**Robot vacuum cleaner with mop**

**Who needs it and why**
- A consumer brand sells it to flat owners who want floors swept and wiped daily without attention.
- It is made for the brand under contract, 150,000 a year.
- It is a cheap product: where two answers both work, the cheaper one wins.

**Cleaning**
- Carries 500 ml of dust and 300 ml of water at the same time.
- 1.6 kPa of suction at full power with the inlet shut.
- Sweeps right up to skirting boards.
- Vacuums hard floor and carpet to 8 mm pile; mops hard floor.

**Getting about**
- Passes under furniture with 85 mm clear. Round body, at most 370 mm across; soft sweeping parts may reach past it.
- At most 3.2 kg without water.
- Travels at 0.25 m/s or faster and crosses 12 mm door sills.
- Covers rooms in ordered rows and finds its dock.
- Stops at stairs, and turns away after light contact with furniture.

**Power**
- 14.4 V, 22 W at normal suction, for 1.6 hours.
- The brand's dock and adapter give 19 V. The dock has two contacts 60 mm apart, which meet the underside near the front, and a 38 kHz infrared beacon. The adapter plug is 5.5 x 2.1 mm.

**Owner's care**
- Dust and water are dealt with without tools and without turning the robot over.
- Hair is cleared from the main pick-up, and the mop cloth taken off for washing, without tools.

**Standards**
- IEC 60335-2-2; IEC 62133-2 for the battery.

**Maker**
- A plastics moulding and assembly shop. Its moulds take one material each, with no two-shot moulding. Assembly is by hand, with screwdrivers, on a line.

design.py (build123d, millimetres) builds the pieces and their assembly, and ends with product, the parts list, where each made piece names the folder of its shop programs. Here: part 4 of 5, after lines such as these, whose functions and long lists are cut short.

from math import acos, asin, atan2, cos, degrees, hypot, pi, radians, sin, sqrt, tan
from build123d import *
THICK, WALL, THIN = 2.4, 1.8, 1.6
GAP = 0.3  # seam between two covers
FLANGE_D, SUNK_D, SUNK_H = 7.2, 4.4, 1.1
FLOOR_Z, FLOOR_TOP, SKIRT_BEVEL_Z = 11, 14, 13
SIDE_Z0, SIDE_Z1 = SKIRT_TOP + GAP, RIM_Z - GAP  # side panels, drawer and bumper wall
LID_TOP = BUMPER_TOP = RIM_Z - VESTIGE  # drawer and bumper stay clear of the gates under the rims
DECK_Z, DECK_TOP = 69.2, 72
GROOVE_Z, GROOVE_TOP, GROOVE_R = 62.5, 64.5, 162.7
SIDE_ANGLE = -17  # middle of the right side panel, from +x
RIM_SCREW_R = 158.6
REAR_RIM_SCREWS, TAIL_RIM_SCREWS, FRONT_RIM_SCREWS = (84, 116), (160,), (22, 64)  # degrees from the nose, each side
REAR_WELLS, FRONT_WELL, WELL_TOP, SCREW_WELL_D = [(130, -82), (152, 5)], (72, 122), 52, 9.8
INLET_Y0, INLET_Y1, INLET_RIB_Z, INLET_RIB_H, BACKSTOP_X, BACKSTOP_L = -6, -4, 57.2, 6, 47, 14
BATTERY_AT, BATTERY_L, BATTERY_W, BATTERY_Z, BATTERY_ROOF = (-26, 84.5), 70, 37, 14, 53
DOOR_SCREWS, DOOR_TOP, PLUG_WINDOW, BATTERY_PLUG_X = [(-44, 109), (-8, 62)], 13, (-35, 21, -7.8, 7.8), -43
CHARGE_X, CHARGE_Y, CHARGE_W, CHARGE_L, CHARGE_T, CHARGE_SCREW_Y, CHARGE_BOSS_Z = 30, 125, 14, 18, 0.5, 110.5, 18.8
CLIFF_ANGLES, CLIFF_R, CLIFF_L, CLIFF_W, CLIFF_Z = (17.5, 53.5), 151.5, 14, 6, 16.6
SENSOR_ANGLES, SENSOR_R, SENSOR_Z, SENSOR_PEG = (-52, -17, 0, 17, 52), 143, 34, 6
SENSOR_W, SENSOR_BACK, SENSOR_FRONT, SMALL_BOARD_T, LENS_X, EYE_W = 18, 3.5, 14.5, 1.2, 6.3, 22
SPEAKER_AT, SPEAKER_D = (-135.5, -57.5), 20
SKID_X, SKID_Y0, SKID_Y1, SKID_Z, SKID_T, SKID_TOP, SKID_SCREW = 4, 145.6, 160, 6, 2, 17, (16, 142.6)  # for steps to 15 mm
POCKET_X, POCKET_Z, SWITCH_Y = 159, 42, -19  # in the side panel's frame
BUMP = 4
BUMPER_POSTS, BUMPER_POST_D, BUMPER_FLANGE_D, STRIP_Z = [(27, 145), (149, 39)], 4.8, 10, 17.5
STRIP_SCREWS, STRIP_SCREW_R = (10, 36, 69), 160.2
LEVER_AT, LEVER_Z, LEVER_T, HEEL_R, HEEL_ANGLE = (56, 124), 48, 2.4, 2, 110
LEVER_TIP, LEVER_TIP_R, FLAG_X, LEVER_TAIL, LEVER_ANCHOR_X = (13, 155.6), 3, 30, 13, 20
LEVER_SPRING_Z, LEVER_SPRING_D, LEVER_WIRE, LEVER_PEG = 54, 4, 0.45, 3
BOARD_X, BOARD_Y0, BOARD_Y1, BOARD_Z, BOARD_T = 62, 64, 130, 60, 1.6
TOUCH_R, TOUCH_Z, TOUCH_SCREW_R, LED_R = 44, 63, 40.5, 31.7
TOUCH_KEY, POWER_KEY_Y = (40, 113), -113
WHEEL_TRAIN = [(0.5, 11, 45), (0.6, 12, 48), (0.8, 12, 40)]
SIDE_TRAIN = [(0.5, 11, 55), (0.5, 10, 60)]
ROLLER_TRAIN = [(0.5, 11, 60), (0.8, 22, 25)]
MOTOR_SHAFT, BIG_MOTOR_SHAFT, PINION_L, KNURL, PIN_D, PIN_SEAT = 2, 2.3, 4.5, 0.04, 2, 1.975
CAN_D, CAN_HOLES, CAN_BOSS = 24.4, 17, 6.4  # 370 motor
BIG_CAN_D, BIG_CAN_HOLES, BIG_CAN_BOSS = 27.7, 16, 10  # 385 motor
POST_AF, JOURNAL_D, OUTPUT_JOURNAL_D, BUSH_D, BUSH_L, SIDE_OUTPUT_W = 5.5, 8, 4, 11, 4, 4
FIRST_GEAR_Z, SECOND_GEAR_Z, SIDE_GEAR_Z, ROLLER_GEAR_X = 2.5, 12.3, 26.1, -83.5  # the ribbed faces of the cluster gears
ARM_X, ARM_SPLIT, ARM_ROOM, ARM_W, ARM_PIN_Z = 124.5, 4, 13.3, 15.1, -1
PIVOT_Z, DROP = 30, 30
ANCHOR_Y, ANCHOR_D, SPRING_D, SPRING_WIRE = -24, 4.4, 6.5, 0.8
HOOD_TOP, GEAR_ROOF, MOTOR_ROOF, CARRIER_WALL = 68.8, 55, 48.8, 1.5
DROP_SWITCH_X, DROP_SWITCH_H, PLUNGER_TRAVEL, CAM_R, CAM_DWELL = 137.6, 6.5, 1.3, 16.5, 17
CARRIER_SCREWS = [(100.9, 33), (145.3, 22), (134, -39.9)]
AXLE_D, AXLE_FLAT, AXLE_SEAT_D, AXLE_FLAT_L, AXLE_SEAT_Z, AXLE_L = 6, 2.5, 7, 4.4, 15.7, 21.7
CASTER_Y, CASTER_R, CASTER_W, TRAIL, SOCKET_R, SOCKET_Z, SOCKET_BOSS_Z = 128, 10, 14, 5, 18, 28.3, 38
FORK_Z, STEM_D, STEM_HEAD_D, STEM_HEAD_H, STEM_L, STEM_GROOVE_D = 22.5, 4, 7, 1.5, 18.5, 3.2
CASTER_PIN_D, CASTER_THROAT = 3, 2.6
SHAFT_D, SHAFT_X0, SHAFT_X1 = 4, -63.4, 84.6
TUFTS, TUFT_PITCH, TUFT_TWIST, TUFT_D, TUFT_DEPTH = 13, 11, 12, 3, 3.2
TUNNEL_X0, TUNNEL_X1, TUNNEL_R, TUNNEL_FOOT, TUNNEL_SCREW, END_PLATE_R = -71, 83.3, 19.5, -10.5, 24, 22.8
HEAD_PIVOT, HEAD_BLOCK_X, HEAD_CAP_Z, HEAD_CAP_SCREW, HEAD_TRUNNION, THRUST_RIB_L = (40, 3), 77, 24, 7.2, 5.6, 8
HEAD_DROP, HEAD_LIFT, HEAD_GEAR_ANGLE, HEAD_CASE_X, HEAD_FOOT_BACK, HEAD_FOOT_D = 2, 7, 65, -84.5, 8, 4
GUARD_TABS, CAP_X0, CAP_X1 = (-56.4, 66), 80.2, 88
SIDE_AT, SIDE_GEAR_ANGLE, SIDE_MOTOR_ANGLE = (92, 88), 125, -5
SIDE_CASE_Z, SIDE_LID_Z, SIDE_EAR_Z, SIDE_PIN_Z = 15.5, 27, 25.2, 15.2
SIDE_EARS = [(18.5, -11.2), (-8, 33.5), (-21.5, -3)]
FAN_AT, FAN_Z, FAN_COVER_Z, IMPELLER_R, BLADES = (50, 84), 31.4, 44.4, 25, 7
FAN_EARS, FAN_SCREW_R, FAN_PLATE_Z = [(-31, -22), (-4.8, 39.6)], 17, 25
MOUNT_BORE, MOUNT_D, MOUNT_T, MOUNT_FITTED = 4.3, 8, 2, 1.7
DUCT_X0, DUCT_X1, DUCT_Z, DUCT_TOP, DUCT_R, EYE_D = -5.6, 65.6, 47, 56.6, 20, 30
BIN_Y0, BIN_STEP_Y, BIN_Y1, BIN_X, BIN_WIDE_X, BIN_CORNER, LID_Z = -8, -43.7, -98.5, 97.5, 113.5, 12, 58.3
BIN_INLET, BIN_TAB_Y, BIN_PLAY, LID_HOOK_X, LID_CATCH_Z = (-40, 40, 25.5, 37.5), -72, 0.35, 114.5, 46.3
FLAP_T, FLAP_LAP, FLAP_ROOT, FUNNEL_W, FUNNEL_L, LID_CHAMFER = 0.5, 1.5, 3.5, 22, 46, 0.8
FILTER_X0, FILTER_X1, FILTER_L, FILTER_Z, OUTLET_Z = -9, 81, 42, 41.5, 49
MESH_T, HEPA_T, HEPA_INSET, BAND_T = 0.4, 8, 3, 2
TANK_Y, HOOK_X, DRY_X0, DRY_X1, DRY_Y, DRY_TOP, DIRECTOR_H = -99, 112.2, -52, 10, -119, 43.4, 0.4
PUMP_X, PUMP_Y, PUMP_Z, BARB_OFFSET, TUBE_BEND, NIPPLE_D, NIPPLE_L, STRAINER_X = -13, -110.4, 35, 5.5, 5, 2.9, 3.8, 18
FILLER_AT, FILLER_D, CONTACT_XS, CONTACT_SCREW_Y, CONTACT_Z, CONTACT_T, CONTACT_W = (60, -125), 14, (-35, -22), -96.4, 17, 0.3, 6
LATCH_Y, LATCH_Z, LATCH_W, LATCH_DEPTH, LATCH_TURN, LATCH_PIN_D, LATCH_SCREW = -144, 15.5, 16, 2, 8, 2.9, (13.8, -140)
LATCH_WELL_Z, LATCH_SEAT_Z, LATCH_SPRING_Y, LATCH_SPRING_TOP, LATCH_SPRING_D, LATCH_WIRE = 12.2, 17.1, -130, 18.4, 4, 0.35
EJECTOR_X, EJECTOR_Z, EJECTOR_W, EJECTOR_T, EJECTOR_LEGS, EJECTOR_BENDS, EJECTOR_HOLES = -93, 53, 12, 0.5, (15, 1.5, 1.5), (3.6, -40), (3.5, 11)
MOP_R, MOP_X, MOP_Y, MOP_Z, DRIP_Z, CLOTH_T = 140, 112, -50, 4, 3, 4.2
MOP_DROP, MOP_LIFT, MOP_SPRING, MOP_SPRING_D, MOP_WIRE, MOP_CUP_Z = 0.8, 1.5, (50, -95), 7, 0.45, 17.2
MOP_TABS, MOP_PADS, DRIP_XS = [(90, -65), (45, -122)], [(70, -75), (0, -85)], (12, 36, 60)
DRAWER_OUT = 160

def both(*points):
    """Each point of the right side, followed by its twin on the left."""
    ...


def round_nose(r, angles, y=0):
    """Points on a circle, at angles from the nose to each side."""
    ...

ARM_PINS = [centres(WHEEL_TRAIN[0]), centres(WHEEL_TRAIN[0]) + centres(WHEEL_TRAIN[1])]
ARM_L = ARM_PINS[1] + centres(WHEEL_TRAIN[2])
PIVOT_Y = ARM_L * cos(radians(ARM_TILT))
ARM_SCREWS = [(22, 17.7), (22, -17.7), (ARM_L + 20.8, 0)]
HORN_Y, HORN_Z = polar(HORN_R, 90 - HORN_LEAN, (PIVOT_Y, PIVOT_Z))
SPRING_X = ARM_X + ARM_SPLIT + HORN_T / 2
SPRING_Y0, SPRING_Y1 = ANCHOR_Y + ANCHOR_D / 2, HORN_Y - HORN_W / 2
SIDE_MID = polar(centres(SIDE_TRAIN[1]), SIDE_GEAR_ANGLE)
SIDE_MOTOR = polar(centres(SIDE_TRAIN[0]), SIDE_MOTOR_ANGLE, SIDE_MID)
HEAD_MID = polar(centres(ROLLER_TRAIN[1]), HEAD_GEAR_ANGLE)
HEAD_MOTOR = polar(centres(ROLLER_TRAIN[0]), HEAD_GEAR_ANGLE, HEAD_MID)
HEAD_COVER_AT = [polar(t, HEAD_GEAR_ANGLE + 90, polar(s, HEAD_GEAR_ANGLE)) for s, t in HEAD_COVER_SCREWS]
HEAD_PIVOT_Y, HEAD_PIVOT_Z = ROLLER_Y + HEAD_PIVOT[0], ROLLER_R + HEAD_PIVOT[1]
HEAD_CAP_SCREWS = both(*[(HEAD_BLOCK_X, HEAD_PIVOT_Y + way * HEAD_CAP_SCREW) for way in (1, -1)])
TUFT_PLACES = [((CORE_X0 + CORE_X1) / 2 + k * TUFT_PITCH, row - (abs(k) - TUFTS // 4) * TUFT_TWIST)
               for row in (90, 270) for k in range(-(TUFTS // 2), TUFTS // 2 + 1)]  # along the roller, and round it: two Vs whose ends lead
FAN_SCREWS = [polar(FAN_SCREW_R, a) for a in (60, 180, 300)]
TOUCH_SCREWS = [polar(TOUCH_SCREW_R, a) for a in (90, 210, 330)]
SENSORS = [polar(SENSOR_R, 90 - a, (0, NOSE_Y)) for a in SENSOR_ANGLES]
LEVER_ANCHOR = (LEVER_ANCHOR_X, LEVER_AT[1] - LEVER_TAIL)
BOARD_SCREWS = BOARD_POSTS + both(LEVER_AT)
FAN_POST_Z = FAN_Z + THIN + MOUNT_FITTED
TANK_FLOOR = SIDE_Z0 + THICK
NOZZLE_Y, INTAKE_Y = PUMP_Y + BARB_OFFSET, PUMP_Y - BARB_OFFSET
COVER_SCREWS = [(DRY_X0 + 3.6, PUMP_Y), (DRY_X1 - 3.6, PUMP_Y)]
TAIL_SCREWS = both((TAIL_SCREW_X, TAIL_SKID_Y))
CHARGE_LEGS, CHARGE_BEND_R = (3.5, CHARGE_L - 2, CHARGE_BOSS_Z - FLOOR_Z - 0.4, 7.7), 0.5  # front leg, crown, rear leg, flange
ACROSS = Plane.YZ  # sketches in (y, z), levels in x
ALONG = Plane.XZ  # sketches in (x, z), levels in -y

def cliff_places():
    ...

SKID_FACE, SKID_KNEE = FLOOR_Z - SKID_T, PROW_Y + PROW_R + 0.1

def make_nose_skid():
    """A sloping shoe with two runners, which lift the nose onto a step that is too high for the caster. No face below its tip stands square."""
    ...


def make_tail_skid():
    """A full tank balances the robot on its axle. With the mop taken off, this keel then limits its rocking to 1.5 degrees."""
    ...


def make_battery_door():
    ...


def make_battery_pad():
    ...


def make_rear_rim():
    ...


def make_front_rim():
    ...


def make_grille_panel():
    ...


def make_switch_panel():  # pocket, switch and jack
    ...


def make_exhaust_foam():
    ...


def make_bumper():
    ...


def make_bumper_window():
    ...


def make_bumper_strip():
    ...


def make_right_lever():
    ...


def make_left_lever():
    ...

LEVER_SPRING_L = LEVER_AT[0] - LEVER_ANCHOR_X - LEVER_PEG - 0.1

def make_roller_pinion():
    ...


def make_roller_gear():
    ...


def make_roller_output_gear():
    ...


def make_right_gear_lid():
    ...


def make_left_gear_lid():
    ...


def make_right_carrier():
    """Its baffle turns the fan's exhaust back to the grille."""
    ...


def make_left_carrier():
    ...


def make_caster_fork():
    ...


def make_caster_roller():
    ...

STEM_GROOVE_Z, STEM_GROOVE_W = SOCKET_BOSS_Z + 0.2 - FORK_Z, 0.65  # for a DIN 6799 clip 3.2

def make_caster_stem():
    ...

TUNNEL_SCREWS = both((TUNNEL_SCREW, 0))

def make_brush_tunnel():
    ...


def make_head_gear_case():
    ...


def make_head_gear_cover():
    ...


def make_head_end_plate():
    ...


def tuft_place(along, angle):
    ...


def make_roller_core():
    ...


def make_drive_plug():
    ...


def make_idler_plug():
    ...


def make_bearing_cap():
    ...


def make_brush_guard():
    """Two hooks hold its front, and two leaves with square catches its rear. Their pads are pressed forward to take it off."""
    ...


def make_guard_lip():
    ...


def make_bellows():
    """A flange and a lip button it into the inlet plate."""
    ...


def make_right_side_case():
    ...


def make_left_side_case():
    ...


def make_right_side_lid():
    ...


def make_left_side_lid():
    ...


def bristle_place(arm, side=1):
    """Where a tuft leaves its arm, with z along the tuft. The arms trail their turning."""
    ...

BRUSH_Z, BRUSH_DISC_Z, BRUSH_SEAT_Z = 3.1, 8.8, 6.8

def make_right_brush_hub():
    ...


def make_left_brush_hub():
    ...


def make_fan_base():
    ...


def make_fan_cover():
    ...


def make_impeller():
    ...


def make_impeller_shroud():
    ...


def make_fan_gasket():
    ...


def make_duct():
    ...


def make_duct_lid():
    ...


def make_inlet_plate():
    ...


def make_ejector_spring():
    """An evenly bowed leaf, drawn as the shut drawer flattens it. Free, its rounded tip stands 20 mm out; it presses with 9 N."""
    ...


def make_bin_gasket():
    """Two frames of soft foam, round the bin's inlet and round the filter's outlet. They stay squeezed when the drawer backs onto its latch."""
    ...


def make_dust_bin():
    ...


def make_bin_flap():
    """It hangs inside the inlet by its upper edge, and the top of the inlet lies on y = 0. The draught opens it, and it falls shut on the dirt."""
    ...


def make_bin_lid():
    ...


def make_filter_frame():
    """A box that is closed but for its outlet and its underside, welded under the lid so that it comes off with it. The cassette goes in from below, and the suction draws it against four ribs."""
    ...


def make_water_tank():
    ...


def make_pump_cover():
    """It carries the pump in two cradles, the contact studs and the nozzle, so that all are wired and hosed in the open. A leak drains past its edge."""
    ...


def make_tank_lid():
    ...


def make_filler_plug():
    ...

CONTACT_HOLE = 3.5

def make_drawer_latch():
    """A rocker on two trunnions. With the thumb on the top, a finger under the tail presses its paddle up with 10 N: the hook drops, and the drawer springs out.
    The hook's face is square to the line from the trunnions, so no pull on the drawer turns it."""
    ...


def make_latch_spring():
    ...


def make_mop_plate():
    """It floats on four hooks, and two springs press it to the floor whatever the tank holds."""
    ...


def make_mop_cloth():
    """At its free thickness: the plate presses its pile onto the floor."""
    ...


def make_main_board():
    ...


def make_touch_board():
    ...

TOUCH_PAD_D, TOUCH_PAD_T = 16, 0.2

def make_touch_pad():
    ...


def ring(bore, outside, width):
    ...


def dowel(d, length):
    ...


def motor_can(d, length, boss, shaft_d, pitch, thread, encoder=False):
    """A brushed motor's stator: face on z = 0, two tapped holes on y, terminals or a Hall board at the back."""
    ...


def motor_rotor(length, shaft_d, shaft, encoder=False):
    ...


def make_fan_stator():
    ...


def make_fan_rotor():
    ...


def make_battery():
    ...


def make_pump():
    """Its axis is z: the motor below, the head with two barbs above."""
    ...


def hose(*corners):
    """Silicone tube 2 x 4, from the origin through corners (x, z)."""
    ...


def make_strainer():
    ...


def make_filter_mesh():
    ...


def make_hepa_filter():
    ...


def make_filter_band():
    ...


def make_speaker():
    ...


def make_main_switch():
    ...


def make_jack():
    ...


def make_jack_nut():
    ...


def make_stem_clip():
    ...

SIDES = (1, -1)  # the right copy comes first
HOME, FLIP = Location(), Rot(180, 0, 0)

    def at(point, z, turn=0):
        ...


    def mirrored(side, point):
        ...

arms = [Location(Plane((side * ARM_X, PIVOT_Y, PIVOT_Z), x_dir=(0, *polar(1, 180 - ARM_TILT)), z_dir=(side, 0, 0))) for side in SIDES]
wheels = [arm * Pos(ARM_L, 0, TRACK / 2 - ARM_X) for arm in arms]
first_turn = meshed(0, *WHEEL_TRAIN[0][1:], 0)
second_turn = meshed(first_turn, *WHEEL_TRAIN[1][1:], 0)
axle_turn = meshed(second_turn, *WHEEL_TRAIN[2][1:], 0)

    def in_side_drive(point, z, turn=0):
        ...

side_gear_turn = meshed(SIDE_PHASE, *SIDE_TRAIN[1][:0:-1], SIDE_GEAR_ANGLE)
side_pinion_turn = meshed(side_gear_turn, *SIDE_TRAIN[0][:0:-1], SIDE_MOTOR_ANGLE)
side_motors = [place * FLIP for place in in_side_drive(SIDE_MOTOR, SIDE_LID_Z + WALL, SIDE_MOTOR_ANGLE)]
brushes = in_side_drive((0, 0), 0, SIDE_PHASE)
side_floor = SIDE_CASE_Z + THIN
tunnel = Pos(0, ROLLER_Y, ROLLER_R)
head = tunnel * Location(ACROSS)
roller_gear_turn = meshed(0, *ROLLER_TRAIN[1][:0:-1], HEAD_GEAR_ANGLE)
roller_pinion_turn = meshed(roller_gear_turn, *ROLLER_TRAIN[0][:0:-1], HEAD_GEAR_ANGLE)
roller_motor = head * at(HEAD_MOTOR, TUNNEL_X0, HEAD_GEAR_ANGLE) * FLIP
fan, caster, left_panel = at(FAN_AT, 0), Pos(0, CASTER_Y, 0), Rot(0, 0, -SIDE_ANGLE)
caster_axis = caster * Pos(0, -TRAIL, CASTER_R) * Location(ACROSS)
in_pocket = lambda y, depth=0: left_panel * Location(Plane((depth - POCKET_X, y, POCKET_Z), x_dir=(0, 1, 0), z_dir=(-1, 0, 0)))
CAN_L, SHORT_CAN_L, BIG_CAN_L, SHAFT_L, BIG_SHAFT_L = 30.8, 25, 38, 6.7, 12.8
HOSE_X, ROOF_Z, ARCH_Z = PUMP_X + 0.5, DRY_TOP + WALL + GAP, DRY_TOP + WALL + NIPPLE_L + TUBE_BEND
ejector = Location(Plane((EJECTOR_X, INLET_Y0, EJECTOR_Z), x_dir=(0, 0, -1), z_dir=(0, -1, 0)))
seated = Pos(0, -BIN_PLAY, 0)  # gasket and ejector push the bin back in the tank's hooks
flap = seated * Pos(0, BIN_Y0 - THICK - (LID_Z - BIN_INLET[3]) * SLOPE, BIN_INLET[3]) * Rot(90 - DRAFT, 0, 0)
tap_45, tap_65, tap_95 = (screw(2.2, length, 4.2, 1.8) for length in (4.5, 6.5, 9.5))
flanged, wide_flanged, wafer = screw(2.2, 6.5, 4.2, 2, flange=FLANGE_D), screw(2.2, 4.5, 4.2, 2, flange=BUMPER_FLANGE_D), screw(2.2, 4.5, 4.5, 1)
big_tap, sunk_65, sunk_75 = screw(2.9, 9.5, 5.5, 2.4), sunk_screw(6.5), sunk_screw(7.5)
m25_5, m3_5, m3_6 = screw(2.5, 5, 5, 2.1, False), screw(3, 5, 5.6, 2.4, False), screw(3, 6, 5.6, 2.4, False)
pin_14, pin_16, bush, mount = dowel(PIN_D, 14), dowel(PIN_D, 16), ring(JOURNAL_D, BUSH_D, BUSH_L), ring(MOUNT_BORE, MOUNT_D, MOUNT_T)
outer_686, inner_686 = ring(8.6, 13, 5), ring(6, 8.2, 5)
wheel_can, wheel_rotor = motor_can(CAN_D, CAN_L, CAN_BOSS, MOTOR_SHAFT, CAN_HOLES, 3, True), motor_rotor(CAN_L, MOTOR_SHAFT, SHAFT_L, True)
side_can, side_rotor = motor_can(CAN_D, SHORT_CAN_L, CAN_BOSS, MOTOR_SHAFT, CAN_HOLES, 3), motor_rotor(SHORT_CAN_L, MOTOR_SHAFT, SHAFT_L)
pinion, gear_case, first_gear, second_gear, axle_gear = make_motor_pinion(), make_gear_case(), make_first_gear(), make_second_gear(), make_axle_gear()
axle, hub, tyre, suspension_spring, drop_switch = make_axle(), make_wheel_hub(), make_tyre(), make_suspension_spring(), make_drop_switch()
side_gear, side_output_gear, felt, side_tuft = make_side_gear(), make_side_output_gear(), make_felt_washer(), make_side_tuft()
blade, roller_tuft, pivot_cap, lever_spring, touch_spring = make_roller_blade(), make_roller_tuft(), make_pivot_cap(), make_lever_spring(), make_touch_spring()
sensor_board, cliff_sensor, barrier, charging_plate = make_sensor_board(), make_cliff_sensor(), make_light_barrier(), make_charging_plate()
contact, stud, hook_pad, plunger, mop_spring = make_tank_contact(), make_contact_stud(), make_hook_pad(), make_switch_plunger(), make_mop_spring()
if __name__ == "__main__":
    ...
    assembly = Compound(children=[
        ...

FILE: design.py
        HOME * make_rear_rim(),  # Rear rim-1
        Rot(0, 0, SIDE_ANGLE) * make_grille_panel(),  # Grille panel-1
        Rot(0, 0, SIDE_ANGLE) * make_exhaust_foam(),  # Exhaust foam-1
        left_panel * make_switch_panel(),  # Switch panel-1
        in_pocket(SWITCH_Y) * make_main_switch(),  # Main switch-1
        in_pocket(0) * make_jack(),  # Charging jack-1
        in_pocket(0, THIN + 4) * make_jack_nut(),  # Jack nut-1
        *[at(point, WELL_TOP - 2) * FLIP * big_tap for point in both(*REAR_WELLS, FRONT_WELL)],  # Housing screw
        *[at(point, GROOVE_Z) * FLIP * tap_65 for point in round_nose(RIM_SCREW_R, REAR_RIM_SCREWS + FRONT_RIM_SCREWS)],  # Rim screw
        *[at(point, GROOVE_Z) * FLIP * sunk_65 for point in round_nose(RIM_SCREW_R, TAIL_RIM_SCREWS)],  # Tail rim screw

        HOME * make_bumper(),  # Bumper-1
        HOME * make_bumper_window(),  # Bumper window-1
        HOME * make_front_rim(),  # Front rim-1
        HOME * make_bumper_strip(),  # Bumper strip-1
        *[at(point, STRIP_Z) * FLIP * sunk_65 for point in round_nose(STRIP_SCREW_R, STRIP_SCREWS)],  # Strip screw
        *[at(point, SIDE_Z0) * wide_flanged for point in both(*BUMPER_POSTS)],  # Post screw
        at(LEVER_AT, 0) * make_right_lever(),  # Right lever-1
        at(mirrored(-1, LEVER_AT), 0) * make_left_lever(),  # Left lever-1
        *[at(mirrored(side, LEVER_ANCHOR), LEVER_SPRING_Z) * Rot(0, side * 90, 0) * Pos(0, 0, LEVER_PEG / 2 + 0.05) * lever_spring for side in SIDES],  # Lever spring

        *[arm * gear_case for arm in arms],  # Gear case
        arms[0] * make_right_gear_lid(),  # Right gear lid-1
        arms[1] * make_left_gear_lid(),  # Left gear lid-1
        *[arm * at(point, WALL) * FLIP * tap_95 for arm in arms for point in ARM_SCREWS],  # Arm screw
        *[arm * wheel_can for arm in arms],  # Wheel motor
        *[arm * wheel_rotor for arm in arms],  # Wheel motor rotor
        *[arm * Pos(0, side * CAN_HOLES / 2, WALL) * m3_5 for arm in arms for side in SIDES],  # Motor screw
        *[arm * Pos(0, 0, SHAFT_L - PINION_L) * pinion for arm in arms],  # Motor pinion
        *[arm * Pos(s, 0, ARM_PIN_Z) * pin_16 for arm in arms for s in ARM_PINS],  # Gear pin
        *[arm * at((ARM_PINS[0], 0), FIRST_GEAR_Z, first_turn) * first_gear for arm in arms],  # First gear
        *[arm * at((ARM_PINS[1], 0), SECOND_GEAR_Z, second_turn) * FLIP * second_gear for arm in arms],  # Second gear
        *[arm * at((ARM_L, 0), 2.3, axle_turn) * axle_gear for arm in arms],  # Axle gear
        *[arm * Pos(ARM_L, 0, z) * outer_686 for arm in arms for z in (-9.5, -3.2)],  # Wheel bearing outer ring
        *[arm * Pos(ARM_L, 0, z) * inner_686 for arm in arms for z in (-9.5, -3.2)],  # Wheel bearing inner ring
        *[wheel * Pos(0, 0, -AXLE_FLAT_L) * axle for wheel in wheels],  # Axle
        *[wheel * hub for wheel in wheels],  # Wheel hub
        *[wheel * tyre for wheel in wheels],  # Tyre
        *[wheel * Pos(0, 0, -6) * FLIP * m3_6 for wheel in wheels],  # Wheel screw
        HOME * make_right_carrier(),  # Right carrier-1
        HOME * make_left_carrier(),  # Left carrier-1
        *[at(point, PIVOT_Z + 2) * big_tap for point in both(*CARRIER_SCREWS)],  # Carrier screw
        *[Pos(side * SPRING_X, SPRING_Y0, HORN_Z) * Rot(-90, 0, 0) * suspension_spring for side in SIDES],  # Suspension spring
        *[Pos(side * SPRING_X, ANCHOR_Y, HORN_Z + 2) * flanged for side in SIDES],  # Anchor screw
        *[at((side * DROP_SWITCH_X, PIVOT_Y), MOTOR_ROOF, 180) * drop_switch for side in SIDES],  # Drop switch
        *[Pos(side * DROP_SWITCH_X, PIVOT_Y, MOTOR_ROOF) * plunger for side in SIDES],  # Switch plunger

        HOME * make_nose_skid(),  # Nose skid-1
        HOME * make_tail_skid(),  # Tail skid-1
        *[at(point, SKID_FACE) * FLIP * sunk_65 for point in both(SKID_SCREW) + TAIL_SCREWS],  # Skid screw
        caster * make_caster_fork(),  # Caster fork-1
        caster * Pos(0, 0, FORK_Z) * make_caster_stem(),  # Caster stem-1
        caster * Pos(0, 0, FORK_Z + STEM_GROOVE_Z) * make_stem_clip(),  # Stem clip-1
        caster_axis * make_caster_roller(),  # Caster roller-1
        caster_axis * Pos(0, 0, -10) * dowel(CASTER_PIN_D, 20),  # Caster axle-1

        at(SIDE_AT, 0) * make_right_side_case(),  # Right side case-1
        at(mirrored(-1, SIDE_AT), 0) * make_left_side_case(),  # Left side case-1
        at(SIDE_AT, 0) * make_right_side_lid(),  # Right side lid-1
        at(mirrored(-1, SIDE_AT), 0) * make_left_side_lid(),  # Left side lid-1
        *[place * tap_95 for point in SIDE_EARS for place in in_side_drive(point, SIDE_LID_Z + WALL)],  # Side drive screw
        *[motor * side_can for motor in side_motors],  # Side motor
        *[motor * side_rotor for motor in side_motors],  # Side motor rotor
        *[motor * Pos(0, side * CAN_HOLES / 2, WALL) * m3_5 for motor in side_motors for side in SIDES],  # Motor screw
        *[place * pinion for place in in_side_drive(SIDE_MOTOR, SIDE_LID_Z + WALL - SHAFT_L, side_pinion_turn)],  # Motor pinion
        *[place * pin_14 for place in in_side_drive(SIDE_MID, SIDE_PIN_Z)],  # Side gear pin
        *[place * FLIP * side_gear for place in in_side_drive(SIDE_MID, SIDE_GEAR_Z, side_gear_turn)],  # Side gear
        *[brush * Pos(0, 0, side_floor + 0.5) * side_output_gear for brush in brushes],  # Side output gear
        *[brush * Pos(0, 0, side_floor - BUSH_L) * bush for brush in brushes],  # Bush
        *[brush * Pos(0, 0, FLOOR_Z + 0.1) * felt for brush in brushes],  # Felt washer
        brushes[0] * make_right_brush_hub(),  # Right brush hub-1
        brushes[1] * make_left_brush_hub(),  # Left brush hub-1
        *[brush * bristle_place(arm, side) * side_tuft for brush, side in zip(brushes, SIDES) for arm in range(3)],  # Side tuft
        *[brush * Pos(0, 0, BRUSH_SEAT_Z - 1.5) * FLIP * tap_65 for brush in brushes],  # Brush screw

        tunnel * make_brush_tunnel(),  # Brush tunnel-1
        head * make_head_gear_case(),  # Head gear case-1
        head * make_head_gear_cover(),  # Head gear cover-1
        head * make_head_end_plate(),  # Head end plate-1
        *[head * at(point, TUNNEL_X0 - WALL) * FLIP * tap_65 for point in TUNNEL_SCREWS],  # Head screw
        *[head * at(point, TUNNEL_X1 + WALL) * tap_65 for point in TUNNEL_SCREWS],  # Head screw
        *[head * at(point, HEAD_CASE_X - WALL) * FLIP * tap_65 for point in HEAD_COVER_AT],  # Head screw
        roller_motor * motor_can(BIG_CAN_D, BIG_CAN_L, BIG_CAN_BOSS, BIG_MOTOR_SHAFT, BIG_CAN_HOLES, 2.5),  # Roller motor-1
        roller_motor * motor_rotor(BIG_CAN_L, BIG_MOTOR_SHAFT, BIG_SHAFT_L),  # Roller motor rotor-1
        *[roller_motor * Pos(0, side * BIG_CAN_HOLES / 2, WALL) * m25_5 for side in SIDES],  # Roller motor screw
        head * at(HEAD_MOTOR, TUNNEL_X0 - BIG_SHAFT_L, roller_pinion_turn) * make_roller_pinion(),  # Roller pinion-1
        head * at(HEAD_MID, TUNNEL_X0 - 16) * pin_16,  # Gear pin-5
        head * at(HEAD_MID, ROLLER_GEAR_X, roller_gear_turn) * make_roller_gear(),  # Roller gear-1
        head * Pos(0, 0, TUNNEL_X0 - BUSH_L) * bush,  # Bush-3
        head * Pos(0, 0, TUNNEL_X0 - BUSH_L - 0.4) * FLIP * make_roller_output_gear(),  # Roller output gear-1
        head * make_drive_plug(),  # Drive plug-1
        head * make_roller_core(),  # Roller core-1
        *[head * Rot(0, 0, turn) * blade for turn in (0, 180)],  # Roller blade
        *[head * tuft_place(*place) * roller_tuft for place in TUFT_PLACES],  # Roller tuft
        head * Pos(0, 0, SHAFT_X0) * dowel(SHAFT_D, SHAFT_X1 - SHAFT_X0),  # Roller shaft-1
        head * make_idler_plug(),  # Idler plug-1
        head * Pos(0, 0, CAP_X0 + GAP) * ring(4, 5.6, 4),  # Roller bearing inner ring-1
        head * Pos(0, 0, CAP_X0 + GAP) * ring(6, 9, 4),  # Roller bearing outer ring-1
        head * make_bearing_cap(),  # Bearing cap-1
        tunnel * make_brush_guard(),  # Brush guard-1
        head * make_guard_lip(),  # Guard lip-1
        *[Pos(side * HEAD_BLOCK_X, HEAD_PIVOT_Y, HEAD_CAP_Z) * pivot_cap for side in SIDES],  # Pivot cap
        *[at(point, HEAD_CAP_Z + 2) * tap_65 for point in HEAD_CAP_SCREWS],  # Cap screw
        HOME * make_bellows(),  # Bellows-1
        HOME * make_inlet_plate(),  # Inlet plate-1
        Location(ALONG.offset(-INLET_Y0)) * make_bin_gasket(),  # Bin gasket-1
        ejector * make_ejector_spring(),  # Ejector spring-1
        *[ejector * Pos(0, along, EJECTOR_T) * wafer for along in EJECTOR_HOLES],  # Ejector screw

        fan * make_fan_base(),  # Fan base-1
        fan * make_fan_cover(),  # Fan cover-1
        fan * make_fan_stator(),  # Fan motor-1
        fan * make_fan_rotor(),  # Fan motor rotor-1
        fan * make_impeller(),  # Impeller-1
        fan * make_impeller_shroud(),  # Impeller shroud-1
        *[fan * at(point, FAN_PLATE_Z - 1) * FLIP * tap_65 for point in FAN_SCREWS],  # Fan motor screw
        *[fan * at(point, z - (MOUNT_T - MOUNT_FITTED) / 2) * mount for z in (FAN_Z - MOUNT_FITTED, FAN_Z + THIN) for point in FAN_EARS],  # Fan mount
        *[fan * at(point, FAN_POST_Z) * flanged for point in FAN_EARS],  # Fan screw
        fan * Pos(0, 0, DUCT_Z - 1.25) * make_fan_gasket(),  # Fan gasket-1
        HOME * make_duct(),  # Duct-1
        HOME * make_duct_lid(),  # Duct lid-1

        seated * make_dust_bin(),  # Dust bin-1
        flap * make_bin_flap(),  # Bin flap-1
        seated * make_bin_lid(),  # Bin lid-1
        seated * make_filter_frame(),  # Filter frame-1
        seated * Pos(0, 0, FILTER_Z) * make_filter_mesh(),  # Filter mesh-1
        seated * Pos(0, 0, FILTER_Z + MESH_T) * make_hepa_filter(),  # HEPA filter-1
        seated * Pos(0, 0, FILTER_Z + MESH_T) * make_filter_band(),  # Filter band-1
        HOME * make_water_tank(),  # Water tank-1
        HOME * make_tank_lid(),  # Tank lid-1
        at(FILLER_AT, LID_TOP - 2) * make_filler_plug(),  # Filler plug-1
        HOME * make_pump_cover(),  # Pump cover-1
        *[at(point, SIDE_Z0) * FLIP * sunk_75 for point in COVER_SCREWS],  # Cover screw
        Pos(PUMP_X, PUMP_Y, PUMP_Z) * Location(ACROSS) * make_pump(),  # Pump-1
        Pos(HOSE_X, INTAKE_Y, PUMP_Z) * hose((-HOSE_X, 0), (-HOSE_X, DRY_TOP - 0.1 - PUMP_Z)),  # Suction hose-1
        Pos(HOSE_X, NOZZLE_Y, PUMP_Z) * hose((-HOSE_X, 0), (-HOSE_X, TANK_FLOOR + 1 - PUMP_Z)),  # Delivery hose-1
        Pos(0, INTAKE_Y, ROOF_Z) * hose((0, ARCH_Z - ROOF_Z), (STRAINER_X, ARCH_Z - ROOF_Z), (STRAINER_X, TANK_FLOOR + 4.3 - ROOF_Z)),  # Intake hose-1
        Pos(STRAINER_X, INTAKE_Y, TANK_FLOOR) * make_strainer(),  # Strainer-1
        *[Pos(x, PUMP_Y, SIDE_Z0) * stud for x in CONTACT_XS],  # Contact stud
        *[at((x, CONTACT_SCREW_Y + CONTACT_HOLE), CONTACT_Z, 180) * contact for x in CONTACT_XS],  # Tank contact
        *[Pos(x, CONTACT_SCREW_Y, CONTACT_Z + CONTACT_T) * tap_45 for x in CONTACT_XS],  # Contact screw
        HOME * make_drawer_latch(),  # Drawer latch-1
        Pos(0, LATCH_SPRING_Y, LATCH_WELL_Z) * make_latch_spring(),  # Latch spring-1
        *[at(point, LATCH_SEAT_Z) * wide_flanged for point in both(LATCH_SCREW)],  # Latch screw
        HOME * make_mop_plate(),  # Mop plate-1
        HOME * make_mop_cloth(),  # Mop cloth-1
        *[at(point, MOP_Z + THICK) * mop_spring for point in both(MOP_SPRING)],  # Mop spring
        *[at(point, 0) * hook_pad for point in both(MOP_PADS[0]) + MOP_PADS[1:]],  # Hook pad

        at(BATTERY_AT, BATTERY_Z) * make_battery(),  # Battery-1
        at(BATTERY_AT, BATTERY_ROOF - 3) * make_battery_pad(),  # Battery pad-1
        HOME * make_battery_door(),  # Battery door-1
        *[at(point, FLOOR_Z) * FLIP * sunk_75 for point in DOOR_SCREWS],  # Sunk screw
        *[at(point, CHARGE_BOSS_Z - CHARGE_LEGS[2] - 2 * CHARGE_BEND_R - CHARGE_T, 180) * charging_plate for point in both((CHARGE_X, CHARGE_Y))],  # Charging plate
        *[at(point, CHARGE_BOSS_Z + CHARGE_T) * tap_65 for point in both((CHARGE_X, CHARGE_SCREW_Y))],  # Plate screw
        Pos(0, 0, BOARD_Z) * make_main_board(),  # Main board-1
        *[at(point, BOARD_Z + BOARD_T) * tap_65 for point in BOARD_SCREWS],  # Board screw
        *[at(point, BOARD_Z) * barrier for point in both((FLAG_X, LEVER_AT[1]))],  # Light barrier
        *[at(point, BOARD_Z + BOARD_T) * touch_spring for point in both(TOUCH_KEY)],  # Touch spring
        Pos(0, 0, TOUCH_Z) * make_touch_board(),  # Touch board-1
        Pos(0, 0, TOUCH_Z + SMALL_BOARD_T) * touch_spring,  # Touch spring-3
        *[at(point, TOUCH_Z) * FLIP * tap_65 for point in TOUCH_SCREWS],  # Board screw
        Pos(0, POWER_KEY_Y, DECK_Z - TOUCH_PAD_T) * make_touch_pad(),  # Touch pad-1
        *[at(point, SENSOR_Z, -angle) * sensor_board for point, angle in zip(SENSORS, SENSOR_ANGLES)],  # Sensor board
        *[at(point, SENSOR_Z + SMALL_BOARD_T) * tap_65 for point in SENSORS],  # Sensor screw
        *[Pos(0, 0, CLIFF_Z) * place * cliff_sensor for place in cliff_places()],  # Cliff sensor
        at(SPEAKER_AT, FLOOR_TOP) * make_speaker(),  # Speaker-1
    ])

    def n(name, first=1, last=None):
        """The copies first to last of a piece."""
        return [f"{name}-{k}" for k in range(first, (last or first) + 1)]

    def one(*names):
        return [f"{name}-1" for name in names]

    def made(material, finish, *names, **more):
        return {name: {"folder": name.lower().replace(" ", "_"), "material": material, "finish": finish, **more} for name in names}

    def standard(what, *names):
        return {name: {"bought": what} for name in names}

    def bought(what, finish, material, grams, **more):
        return {"bought": what, "finish": finish, "material": material, "grams": grams, **more}

    def tapping(what, length, grams, start=0):
        return bought(what, "zinc steel", "steel", grams, threads=[{"male": True, "d": 2.2, "pitch": -0.8, "from": [0, 0, -start], "to": [0, 0, -length]}])

    def face_threads(pitch, d, lead):
        return [{"male": False, "d": d, "pitch": lead, "from": [0, side * pitch / 2, 0], "to": [0, side * pitch / 2, -4]} for side in SIDES]

    WHEEL_MOTOR = "370 brushed DC motor 14.4 V 3 W, 4750 rpm at 6 mN m, stall 22 mN m at 1.2 A, with knurled 2 mm shaft and Hall encoder"
    SIDE_MOTOR_NAME = "short 370 brushed DC motor 14.4 V 1 W, 5100 rpm at 1.8 mN m, stall 8 mN m at 0.4 A, with knurled 2 mm shaft"
    ROLLER_MOTOR = "385 brushed DC motor 14.4 V 8 W, 6200 rpm at 12 mN m, stall 50 mN m at 2.8 A, with knurled 2.3 mm shaft"
    FAN_MOTOR = "brushless outrunner motor 14.4 V 22 W, 20000 rpm at 7.5 mN m, with knurled shaft, two ball bearings, driver and speed output"
    MICROSWITCH = "subminiature microswitch 12.8 x 5.8 with long-stroke plunger, 30 V 0.1 A"
    BLACK, GREY, WHITE = "#262626 plastic", "#b4b4b0 plastic", "white plastic"

    pieces = {
        **made("ABS", BLACK, "Chassis", "Upper housing", "Grille panel", "Switch panel", "Bumper", "Bumper strip", "Battery door", "Water tank", "Pump cover", "Right carrier", "Left carrier",
               "Brush tunnel", "Head end plate", "Inlet plate", "Fan base", "Fan cover", "Right side case", "Left side case"),
        **made("acrylic", "#1c1c1d plastic", "Top disc"),
        **made("ABS", "#202021 plastic", "Top panel"),

        **made("ABS", "satin chrome", "Rear rim", "Front rim"),
        **made("ABS", GREY, "Duct", "Duct lid", "Filter frame", "Roller core", "Mop plate"),
        **made("ABS", "#4a4a4c plastic", "Brush guard"),
        **made("ABS", "clear", "Dust bin", "Bin lid", "Tank lid"),
        **made("PC", WHITE, "Light ring"),
        **made("PC", "#1c1c1d plastic", "Centre cap"),
        **made("acrylic", "#0e0e10 plastic", "Bumper window"),
        **made("PA6-GF30", BLACK, "Wheel hub", "Gear case", "Right gear lid", "Left gear lid", "Right side lid", "Left side lid", "Head gear case", "Head gear cover", "Impeller", "Impeller shroud"),
        **made("acetal (POM)", WHITE, "First gear", "Axle gear", "Side output gear", "Roller output gear", "Right lever", "Left lever", "Pivot cap", "Drive plug", "Idler plug"),
        **made("acetal (POM)", BLACK, "Nose skid", "Tail skid", "Caster fork", "Bearing cap", "Drawer latch"),
        **made("TPU", "black rubber", "Right brush hub", "Left brush hub"),  # their arms bend up over a sill
        **made("PA6", "#e6e0cc plastic", "Second gear", "Side gear", "Roller gear", "Caster roller"),
        **made("TPE", "#58585a rubber", "Tyre", "Roller blade"),
        **made("rubber EPDM", "black rubber", "Guard lip", "Bin flap"),
        **made("silicone", "black rubber", "Bellows"),
        **made("silicone", "#6f9fd0 rubber", "Filler plug"),
        **made("foam", "black foam", "Bin gasket", "Fan gasket", "Battery pad", "Exhaust foam"),
        **made("felt", "grey felt", "Felt washer"),
        **made("fabric", "#8fb4d6 fabric", "Mop cloth"),
        **made("brass C360", "brass", "Motor pinion", "Roller pinion"),
        **made("brass C260", "nickel", "Charging plate", "Contact stud"),
        **made("brass C260", "brass", "Touch pad"),
        **made("phosphor bronze", "gold", "Tank contact", flexible=True),
        **made("stainless steel 303", "stainless steel", "Axle", threads=[{"male": False, "d": 3, "pitch": 0.5, "from": [0, 0, 0], "to": [0, 0, 6.5]}]),
        **made("cold-heading steel C10C", "zinc steel", "Caster stem"),
        **made("stainless steel 304", "stainless steel", "Suspension spring", "Lever spring", "Touch spring", "Mop spring", "Latch spring"),
        **made("stainless spring steel 301", "stainless steel", "Ejector spring", flexible=True),
        **made("FR4", "green plastic", "Main board", "Touch board", "Sensor board"),
        **standard("TAPPING 2.2x4.5", "Contact screw"),
        **standard("TAPPING 2.2x6.5", "Rim screw", "Brush screw", "Head screw", "Cap screw", "Fan motor screw", "Board screw", "Sensor screw", "Plate screw"),
        **standard("TAPPING 2.2x9.5", "Arm screw", "Side drive screw"),
        **standard("TAPPING 2.9x9.5", "Housing screw", "Carrier screw"),
        # the machine screws have a locking patch
        **standard("ISO7045 M3x5", "Motor screw"), **standard("ISO7045 M3x6", "Wheel screw"), **standard("ISO7045 M2.5x5", "Roller motor screw"),
        **standard("ISO2338 2x16", "Gear pin"), **standard("ISO2338 2x14", "Side gear pin"),
        **standard("BEARING 686", "Wheel bearing outer ring", "Wheel bearing inner ring"),
        **standard("BEARING 684", "Roller bearing outer ring", "Roller bearing inner ring"),
        **standard("DIN6799 3.2", "Stem clip"), **standard("SWITCH rocker", "Main switch"), **standard("JACK 5.5x2.1", "Charging jack"), **standard("ISO4035 M8x1", "Jack nut"),
        **{name: tapping("tapping screw ST2.2 x 4.5 with captive 10 mm washer", 4.5, 0.5) for name in ("Post screw", "Latch screw")},
        "Ejector screw": tapping("wafer-head tapping screw ST2.2 x 4.5", 4.5, 0.2),
        "Anchor screw": tapping("washer-head tapping screw ST2.2 x 6.5", 6.5, 0.4),
        "Fan screw": tapping("washer-head tapping screw ST2.2 x 6.5", 6.5, 0.4),
        **{name: tapping("countersunk tapping screw ST2.2 x 7.5", 7.5, 0.2, SUNK_H) for name in ("Sunk screw", "Cover screw")},
        **{name: tapping("countersunk tapping screw ST2.2 x 6.5", 6.5, 0.2, SUNK_H) for name in ("Skid screw", "Strip screw", "Tail rim screw")},
        "Roller shaft": bought("ground stainless steel shaft 4 h6 x 148", "stainless steel", "stainless steel", 14.6),
        "Caster axle": bought("steel pin 3 x 20, knurled in the middle", "zinc steel", "steel", 1.1),
        "Bush": bought("sintered bronze bush 8 x 11 x 4", "bronze", "sintered bronze", 1.2),
        "Fan mount": bought("rubber damping washer 4.3 x 8 x 2", "black rubber", "rubber", 0.1),
        "Wheel motor": bought(WHEEL_MOTOR, "zinc steel", "steel", 58, threads=face_threads(CAN_HOLES, 3, 0.5)),
        "Wheel motor rotor": bought(WHEEL_MOTOR, "steel", "steel", 3),
        "Side motor": bought(SIDE_MOTOR_NAME, "zinc steel", "steel", 43, threads=face_threads(CAN_HOLES, 3, 0.5)),
        "Side motor rotor": bought(SIDE_MOTOR_NAME, "steel", "steel", 1),
        "Roller motor": bought(ROLLER_MOTOR, "zinc steel", "steel", 80, threads=face_threads(BIG_CAN_HOLES, 2.5, 0.45)),
        "Roller motor rotor": bought(ROLLER_MOTOR, "steel", "steel", 1.6),
        "Fan motor": bought(FAN_MOTOR, "zinc steel", "steel", 19),
        "Fan motor rotor": bought(FAN_MOTOR, "steel", "steel", 31),
        "Battery": bought("Li-ion battery pack 4S1P 18650, 14.4 V 3000 mAh, with protection board, balancing and NTC thermistor", "#2f62b8 plastic", "lithium-ion cells", 210),
        "Pump": bought("micro diaphragm water pump 5 V 1 W with non-return valves", WHITE, "PA6", 16),
        "Intake hose": bought("silicone tube 2 x 4", "clear", "silicone", 0.6, tube=4),
        "Suction hose": bought("silicone tube 2 x 4", "clear", "silicone", 0.2, tube=4),
        "Delivery hose": bought("silicone tube 2 x 4", "clear", "silicone", 0.25, tube=4),
        "Strainer": bought("foot strainer for 2 mm tube", WHITE, "PP", 0.2),
        "Filter mesh": bought("polyester filter mesh, 200 micron", "#d8d8d8 fabric", "fabric", 0.4),
        "HEPA filter": bought("pleated HEPA filter cassette H11, 84 x 36 x 8", "white paper", "paper", 8),
        "Filter band": bought("adhesive foam tape 6 x 2", "black foam", "foam", 0.2),
        "Roller tuft": bought("nylon bristle tuft 3 x 10 with anchor wire", "#303030 plastic", "PA6", 0.06),
        "Side tuft": bought("nylon bristle tuft 2.4 x 66 with anchor wire", "#303030 plastic", "PA6", 0.17, flexible=True),
        "Hook pad": bought("hook-and-loop pad 30 x 16, adhesive hook side, sew-on loop side", "white fabric", "fabric", 0.3),
        "Drop switch": bought(MICROSWITCH, BLACK, "PBT", 0.55),
        "Switch plunger": bought(MICROSWITCH, "red plastic", "PBT", 0.05),
        "Cliff sensor": bought("reflective infrared sensor 3.3 V in a holder, with a four-core lead that feeds emitter and receiver apart", BLACK, "PC", 1.5),
        "Light barrier": bought("slotted light barrier 3.3 V, 3 mm gap", BLACK, "PC", 0.4),
        "Speaker": bought("speaker 20 mm, 8 ohm 1 W", "zinc steel", "steel", 3),
    }

    bodies = {"frame": one("Chassis")}
    joints, couples, drives, stops, springs, joins, followers = [], [], [], [], [], [], []
    X, Y, Z = [1, 0, 0], [0, 1, 0], [0, 0, 1]
    REARWARD = [-1, 0, 0]  # about this axis the roller flings the dirt back and up into the spout

    def spot(place):
        return [round(v, 3) for v in place.position]

    def body(name, copies, on, place, axis, kind="hinge", **more):
        """A moving body, and the joint of the same name that carries it."""
        bodies[name] = copies
        joints.append({"name": name, "type": kind, "on": on, "moves": name, "at": spot(place), "axis": axis, **more})

    def join(how, base, copies):
        joins.extend([copy, base, how] for copy in copies)

    def gear_train(names, copies, train):
        """Couples from the driven axis back to the motor; both lists start at the output."""
        for k, (_, small, large) in enumerate(train[::-1]):
            couples.append({"follows": names[k + 1], "drive": names[k], "ratio": -large / small, "between": [copies[k + 1], copies[k]]})

    for k, (side, hand) in enumerate(zip(SIDES, ("right", "left")), 1):
        Hand, arm, this = hand.title(), arms[k - 1], lambda *names: [f"{name}-{k}" for name in names]
        pair = lambda name, skip=0: n(name, skip + 2 * k - 1, skip + 2 * k)
        lid, carrier = one(f"{Hand} gear lid", f"{Hand} carrier")

        # wheel module
        body(f"{hand} arm", this("Gear case", "Wheel motor") + [lid] + n("Arm screw", 3 * k - 2, 3 * k) + pair("Motor screw") + pair("Gear pin") + pair("Wheel bearing outer ring"),
             "frame", arm, X, range=[0, DROP], lifted=True)
        body(f"{hand} wheel", this("Axle", "Axle gear", "Wheel hub", "Tyre", "Wheel screw") + pair("Wheel bearing inner ring"), f"{hand} arm", wheels[k - 1], X)
        body(f"{hand} second gear", this("Second gear"), f"{hand} arm", arm * Pos(ARM_PINS[1], 0, 7), X)
        body(f"{hand} first gear", this("First gear"), f"{hand} arm", arm * Pos(ARM_PINS[0], 0, 7), X)
        body(f"{hand} wheel rotor", this("Wheel motor rotor", "Motor pinion"), f"{hand} arm", arm, X)
        gear_train([f"{hand} {name}" for name in ("wheel", "second gear", "first gear", "wheel rotor")], this("Axle gear", "Second gear", "First gear", "Motor pinion"), WHEEL_TRAIN)
        drives.append({"joint": f"{hand} wheel", "by": this("Wheel motor", "Wheel motor rotor"), "rated": 0.25, "peak": 0.75, "speed": 522})
        stops += [{"joint": f"{hand} arm", "at": end, "between": [lid, carrier]} for end in (0, DROP)]
        springs.append({"copy": f"Suspension spring-{k}", "from": ["frame", [side * SPRING_X, SPRING_Y0, HORN_Z]], "to": [f"{hand} arm", [side * SPRING_X, SPRING_Y1, HORN_Z]]})
        body(f"{hand} plunger", this("Switch plunger"), "frame", Pos(side * DROP_SWITCH_X, PIVOT_Y, MOTOR_ROOF), [0, 0, -1], "slide", range=[0, PLUNGER_TRAVEL])
        followers.append({"joint": f"{hand} plunger", "between": this("Switch plunger") + [lid], "toward": 1})
        join("press", f"Gear case-{k}", pair("Gear pin") + pair("Wheel bearing outer ring"))
        join("press", f"Axle-{k}", this("Axle gear"))
        join("press", f"Wheel hub-{k}", this("Tyre"))
        join("press", f"Wheel motor rotor-{k}", this("Motor pinion"))  # every pinion goes onto its knurl with the shaft's far end on an anvil, which spares the bearings
        join("press", carrier, this("Drop switch"))

        # side brush
        brush_hub_copy, case = one(f"{Hand} brush hub", f"{Hand} side case")
        body(f"{hand} brush", this("Side output gear", "Brush screw") + [brush_hub_copy] + n("Side tuft", 3 * k - 2, 3 * k), "frame", brushes[k - 1] * Pos(0, 0, SIDE_CASE_Z), Z)
        body(f"{hand} side gear", this("Side gear"), "frame", in_side_drive(SIDE_MID, 22)[k - 1], Z)
        body(f"{hand} side rotor", this("Side motor rotor") + n("Motor pinion", k + 2), "frame", side_motors[k - 1], Z)
        gear_train([f"{hand} {name}" for name in ("brush", "side gear", "side rotor")], this("Side output gear", "Side gear") + n("Motor pinion", k + 2), SIDE_TRAIN)
        drives.append({"joint": f"{hand} brush", "by": this("Side motor", "Side motor rotor"), "rated": 0.04, "peak": 0.18, "speed": 1020})
        join("press", case, this("Bush", "Side gear pin"))
        join("glue", case, this("Felt washer"))
        join("press", f"Side motor rotor-{k}", n("Motor pinion", k + 2))
        join("press", brush_hub_copy, n("Side tuft", 3 * k - 2, 3 * k))

    # The bumper floats 2 mm to either side, which presses that side's lever alone; only its stroke to the rear is a joint
    body("bumper", one("Bumper", "Bumper window", "Front rim", "Bumper strip") + n("Strip screw", 1, 6) + n("Rim screw", 5, 8), "frame", Pos(0, BUMPER_POSTS[0][1], STRIP_Z), [0, -1, 0],
         "slide", range=[0, BUMP])
    stops += [{"joint": "bumper", "at": end, "between": one("Bumper strip", "Chassis")} for end in (0, BUMP)]
    for k, (side, hand) in enumerate(zip(SIDES, ("right", "left")), 1):
        lever, end = one(f"{hand.title()} lever"), LEVER_ANCHOR_X + LEVER_PEG / 2 + 0.05
        body(f"{hand} lever", lever, "frame", at(mirrored(side, LEVER_AT), LEVER_Z), [0, 0, side], range=[0, 6])
        followers.append({"joint": f"{hand} lever", "between": lever + one("Bumper"), "toward": -1})
        springs.append({"copy": f"Lever spring-{k}", "from": ["frame", [side * end, LEVER_ANCHOR[1], LEVER_SPRING_Z]],
                        "to": [f"{hand} lever", [side * (end + LEVER_SPRING_L), LEVER_ANCHOR[1], LEVER_SPRING_Z]]})

    body("caster", one("Caster fork", "Caster stem", "Stem clip"), "frame", caster * Pos(0, 0, SOCKET_Z), Z)
    body("caster roller", one("Caster roller", "Caster axle"), "caster", caster_axis, X)

    body("brush head", one("Brush tunnel", "Head gear case", "Head gear cover", "Head end plate", "Roller motor", "Roller bearing outer ring", "Bearing cap", "Brush guard", "Guard lip")
         + n("Head screw", 1, 7) + n("Roller motor screw", 1, 2) + ["Gear pin-5", "Bush-3"], "frame", Pos(0, HEAD_PIVOT_Y, HEAD_PIVOT_Z), [-1, 0, 0],
         range=[-HEAD_DROP, HEAD_LIFT], holds_by="load", lifted=True)  # it rides on the floor, and hangs on its feet when the robot is lifted
    body("roller", one("Roller output gear", "Drive plug", "Roller core", "Roller shaft", "Idler plug", "Roller bearing inner ring") + n("Roller blade", 1, 2) + n("Roller tuft", 1, 2 * TUFTS),
         "brush head", head, REARWARD)
    body("roller gear", one("Roller gear"), "brush head", head * at(HEAD_MID, -79), REARWARD)
    body("roller rotor", ["Roller motor rotor-1", "Roller pinion-1"], "brush head", roller_motor, REARWARD)
    gear_train(["roller", "roller gear", "roller rotor"], ["Roller output gear-1", "Roller gear-1", "Roller pinion-1"], ROLLER_TRAIN)
    drives.append({"joint": "roller", "by": one("Roller motor", "Roller motor rotor"), "rated": 0.06, "peak": 0.18, "speed": 6000})
    stops += [{"joint": "brush head", "at": -HEAD_DROP, "between": one("Head end plate", "Chassis")}, {"joint": "brush head", "at": HEAD_LIFT, "between": one("Head end plate", "Upper housing")}]

    body("fan", one("Fan motor rotor", "Impeller", "Impeller shroud"), "frame", fan * Pos(0, 0, FAN_Z), [0, 0, -1])
    drives.append({"joint": "fan", "by": one("Fan motor", "Fan motor rotor"), "rated": 0.0075, "peak": 0.012, "speed": 120000})

    body("latch", one("Drawer latch"), "frame", Pos(0, LATCH_Y, LATCH_Z), [-1, 0, 0], range=[0, LATCH_TURN])
    stops += [{"joint": "latch", "at": end, "between": one("Drawer latch", "Chassis")} for end in (0, LATCH_TURN)]
    springs.append({"copy": "Latch spring-1", "from": ["frame", [0, LATCH_SPRING_Y, LATCH_WELL_Z]], "to": ["latch", [0, LATCH_SPRING_Y, LATCH_SPRING_TOP]]})
    body("drawer", one("Water tank", "Tank lid", "Filler plug", "Pump cover", "Pump", "Intake hose", "Suction hose", "Delivery hose", "Strainer") + n("Contact stud", 1, 2) + n("Cover screw", 1, 2),
         "frame", Pos(0, TANK_Y, SIDE_Z0), [0, -1, 0], "slide", range=[0, DRAWER_OUT], comes_out=True, holds_by=one("Drawer latch", "Water tank"), after={"latch": LATCH_TURN})
    body("bin", one("Dust bin", "Bin flap", "Bin lid", "Filter frame", "Filter mesh", "HEPA filter", "Filter band"), "drawer", Pos(0, BIN_Y1, SIDE_Z0), Z, "slide", range=[0, 45], comes_out=True, holds_by="hand", after={"latch": LATCH_TURN, "drawer": DRAWER_OUT})
    stops.append({"joint": "bin", "at": 0, "between": one("Dust bin", "Water tank")})
    FLAP_TURN, (inlet_x0, inlet_x1, inlet_z0, inlet_z1) = 70, BIN_INLET
    limbs = [{"name": "flap", "of": "Bin flap-1", "box": [[inlet_x0 - 2, inlet_z0 - inlet_z1 - 2, -1], [inlet_x1 + 2, 0, 1]], "at": spot(flap * Pos(0, 0, FLAP_T)), "axis": [-1, 0, 0],
              "range": [0, FLAP_TURN]}]

    body("mop", one("Mop plate", "Mop cloth") + n("Hook pad", 1, 3) + n("Mop spring", 1, 2), "frame", Pos(0, MOP_SPRING[1], MOP_Z), Z, "slide", range=[-MOP_DROP, MOP_LIFT], lifted=True)
    stops += [{"joint": "mop", "at": end, "between": one("Mop plate", "Chassis")} for end in (-MOP_DROP, MOP_LIFT)]
    springs += [{"copy": f"Mop spring-{k}", "from": ["mop", [*point, MOP_Z + THICK]], "to": ["frame", [*point, MOP_CUP_Z]]} for k, point in enumerate(both(MOP_SPRING), 1)]

    join("glue", "Upper housing-1", one("Top disc", "Top panel", "Touch pad"))
    join("glue", "Bumper-1", one("Bumper window"))
    join("glue", "Grille panel-1", one("Exhaust foam"))
    join("press", "Switch panel-1", one("Main switch"))  # the switch snaps in by its own two wings
    join("glue", "Chassis-1", one("Speaker", "Battery pad") + n("Cliff sensor", 1, 4))
    join("press", "Caster fork-1", one("Caster stem"))
    join("press", "Caster roller-1", one("Caster axle"))
    join("snap", "Caster stem-1", one("Stem clip"))
    join("press", "Head gear case-1", ["Gear pin-5", "Bush-3"])
    join("press", "Roller motor rotor-1", ["Roller pinion-1"])
    join("press", "Roller core-1", one("Drive plug", "Idler plug") + n("Roller tuft", 1, 2 * TUFTS))  # every tuft is held by an anchor wire driven into its hole
    join("press", "Roller shaft-1", one("Drive plug", "Idler plug", "Roller bearing inner ring"))
    join("press", "Bearing cap-1", one("Roller bearing outer ring"))
    join("snap", "Brush tunnel-1", one("Brush guard"))
    join("glue", "Brush guard-1", one("Guard lip"))
    join("glue", "Inlet plate-1", one("Bin gasket"))
    join("press", "Inlet plate-1", one("Bellows"))
    join("weld", "Fan base-1", one("Fan cover"))
    join("weld", "Impeller-1", one("Impeller shroud"))
    join("press", "Fan motor rotor-1", one("Impeller"))
    join("weld", "Duct-1", one("Duct lid"))
    join("glue", "Fan gasket-1", one("Duct", "Fan cover"))  # adhesive on both faces
    join("snap", "Dust bin-1", one("Bin lid"))
    join("glue", "Dust bin-1", one("Bin flap"))  # along its upper edge
    join("weld", "Bin lid-1", one("Filter frame"))
    join("glue", "HEPA filter-1", one("Filter mesh", "Filter band"))
    join("press", "Filter frame-1", one("Filter band"))
    join("weld", "Water tank-1", one("Tank lid"))
    join("press", "Pump cover-1", n("Contact stud", 1, 2) + one("Delivery hose"))
    join("press", "Water tank-1", one("Intake hose", "Suction hose"))
    join("press", "Tank lid-1", one("Filler plug"))
    join("press", "Pump-1", one("Suction hose", "Delivery hose"))
    join("press", "Intake hose-1", one("Strainer"))
    join("snap", "Chassis-1", one("Mop plate"))
    join("press", "Mop plate-1", n("Mop spring", 1, 2))
    join("glue", "Mop plate-1", n("Hook pad", 1, 3))
    join("sew", "Mop cloth-1", n("Hook pad", 1, 3))  # only the loop sides are sewn on, and the cloth peels off for washing
    join("solder", "Main board-1", n("Light barrier", 1, 2) + n("Touch spring", 1, 2))
    join("solder", "Touch board-1", n("Touch spring", 3))

    # ---- Order of assembly
    ABOVE, BELOW, FRONT, REAR, RIGHT, LEFT = [0, 0, 1], [0, 0, -1], [0, 1, 0], [0, -1, 0], [1, 0, 0], [-1, 0, 0]

    def put(copies, way=None, travel=30):
        copies = [copies] if isinstance(copies, str) else copies
        return {"put": copies, "from": way, "travel": travel} if way else {"put": copies}

    def group(name, *steps):
        return {"group": name, "steps": list(steps)}

    def along(place):
        return [round(v, 4) for v in Plane(place).z_dir]

    order = [
        put("Chassis-1"), put(n("Charging plate", 1, 2) + n("Tank contact", 1, 2), ABOVE, 60), put(n("Contact screw", 1, 2) + n("Plate screw", 1, 2), ABOVE, 60),
        put(n("Cliff sensor", 1, 4) + one("Speaker", "Latch spring"), ABOVE, 60), put("Drawer latch-1", ABOVE), put(n("Latch screw", 1, 2), ABOVE),
        group("caster", put("Caster fork-1"), put("Caster stem-1", BELOW, 40), put("Caster roller-1", BELOW), put("Caster axle-1", RIGHT)),
        put("@caster", BELOW, 40), put("Stem clip-1", LEFT, 8), put(one("Nose skid", "Tail skid"), BELOW), put(n("Skid screw", 1, 4), BELOW),
        group("inlet", put("Inlet plate-1"), put("Bellows-1", FRONT), put(one("Bin gasket", "Ejector spring"), REAR), put(n("Ejector screw", 1, 2), REAR)),
        group("head", put("Head gear case-1"), put(["Bush-3", "Gear pin-5"], LEFT), put(one("Roller motor", "Roller motor rotor"), RIGHT), put(n("Roller motor screw", 1, 2), LEFT),
              put("Roller pinion-1", LEFT), put("Roller output gear-1", LEFT), put("Roller gear-1", LEFT), put("Head gear cover-1", LEFT), put(n("Head screw", 5, 7), LEFT),
              put("Brush tunnel-1", RIGHT, 50), put(n("Head screw", 1, 2), LEFT), put("Head end plate-1", RIGHT), put(n("Head screw", 3, 4), RIGHT), put("@inlet", REAR)),
        put("@head", ABOVE, 70), put(n("Pivot cap", 1, 2), ABOVE, 60), put(n("Cap screw", 1, 4), ABOVE, 60),
    ]
    for k, (side, hand) in enumerate(zip(SIDES, ("right", "left")), 1):
        Hand, out, inward = hand.title(), [side, 0, 0], [-side, 0, 0]
        this, pair = lambda *names: [f"{name}-{k}" for name in names], lambda name, skip=0: n(name, skip + 2 * k - 1, skip + 2 * k)
        bearing = lambda number: [f"Wheel bearing {which} ring-{number}" for which in ("outer", "inner")]
        order += [
            group(f"{hand} axle", put(this("Axle")), put(this("Axle gear"), out)),
            group(f"{hand} wheel", put(this("Wheel hub")), put(this("Tyre"), out)),
            group(f"{hand} arm", put(this("Gear case")), put(bearing(2 * k - 1), inward), put(bearing(2 * k), out), put(pair("Gear pin"), out),
                  put(this("Wheel motor", "Wheel motor rotor"), inward, 40), put(pair("Motor screw"), out), put(this("Motor pinion"), out), put(f"@{hand} axle", out, 40),
                  put(this("First gear"), out), put(this("Second gear"), out), put(one(f"{Hand} gear lid"), out), put(n("Arm screw", 3 * k - 2, 3 * k), inward, 40),
                  put(f"@{hand} wheel", inward, 45), put(this("Wheel screw"), inward)),
            put(f"@{hand} arm", ABOVE, 80), put(one(f"{Hand} carrier"), ABOVE, 50), put([f"Carrier screw-{k + j}" for j in (0, 2, 4)], ABOVE, 50),
            put(this("Drop switch", "Switch plunger"), ABOVE), put(this("Suspension spring"), ABOVE), put(this("Anchor screw"), ABOVE),
            group(f"{hand} side motor", put(one(f"{Hand} side lid")), put(this("Side motor", "Side motor rotor"), ABOVE), put(pair("Motor screw", 4), BELOW), put(n("Motor pinion", k + 2), BELOW)),
            group(f"{hand} side drive", put(one(f"{Hand} side case")), put(this("Bush", "Side gear pin"), ABOVE), put(this("Felt washer"), BELOW), put(this("Side output gear"), ABOVE),
                  put(this("Side gear"), ABOVE), put(f"@{hand} side motor", ABOVE)),
            put(f"@{hand} side drive", ABOVE, 70), put([f"Side drive screw-{k + j}" for j in (0, 2, 4)], ABOVE, 50),
        ]
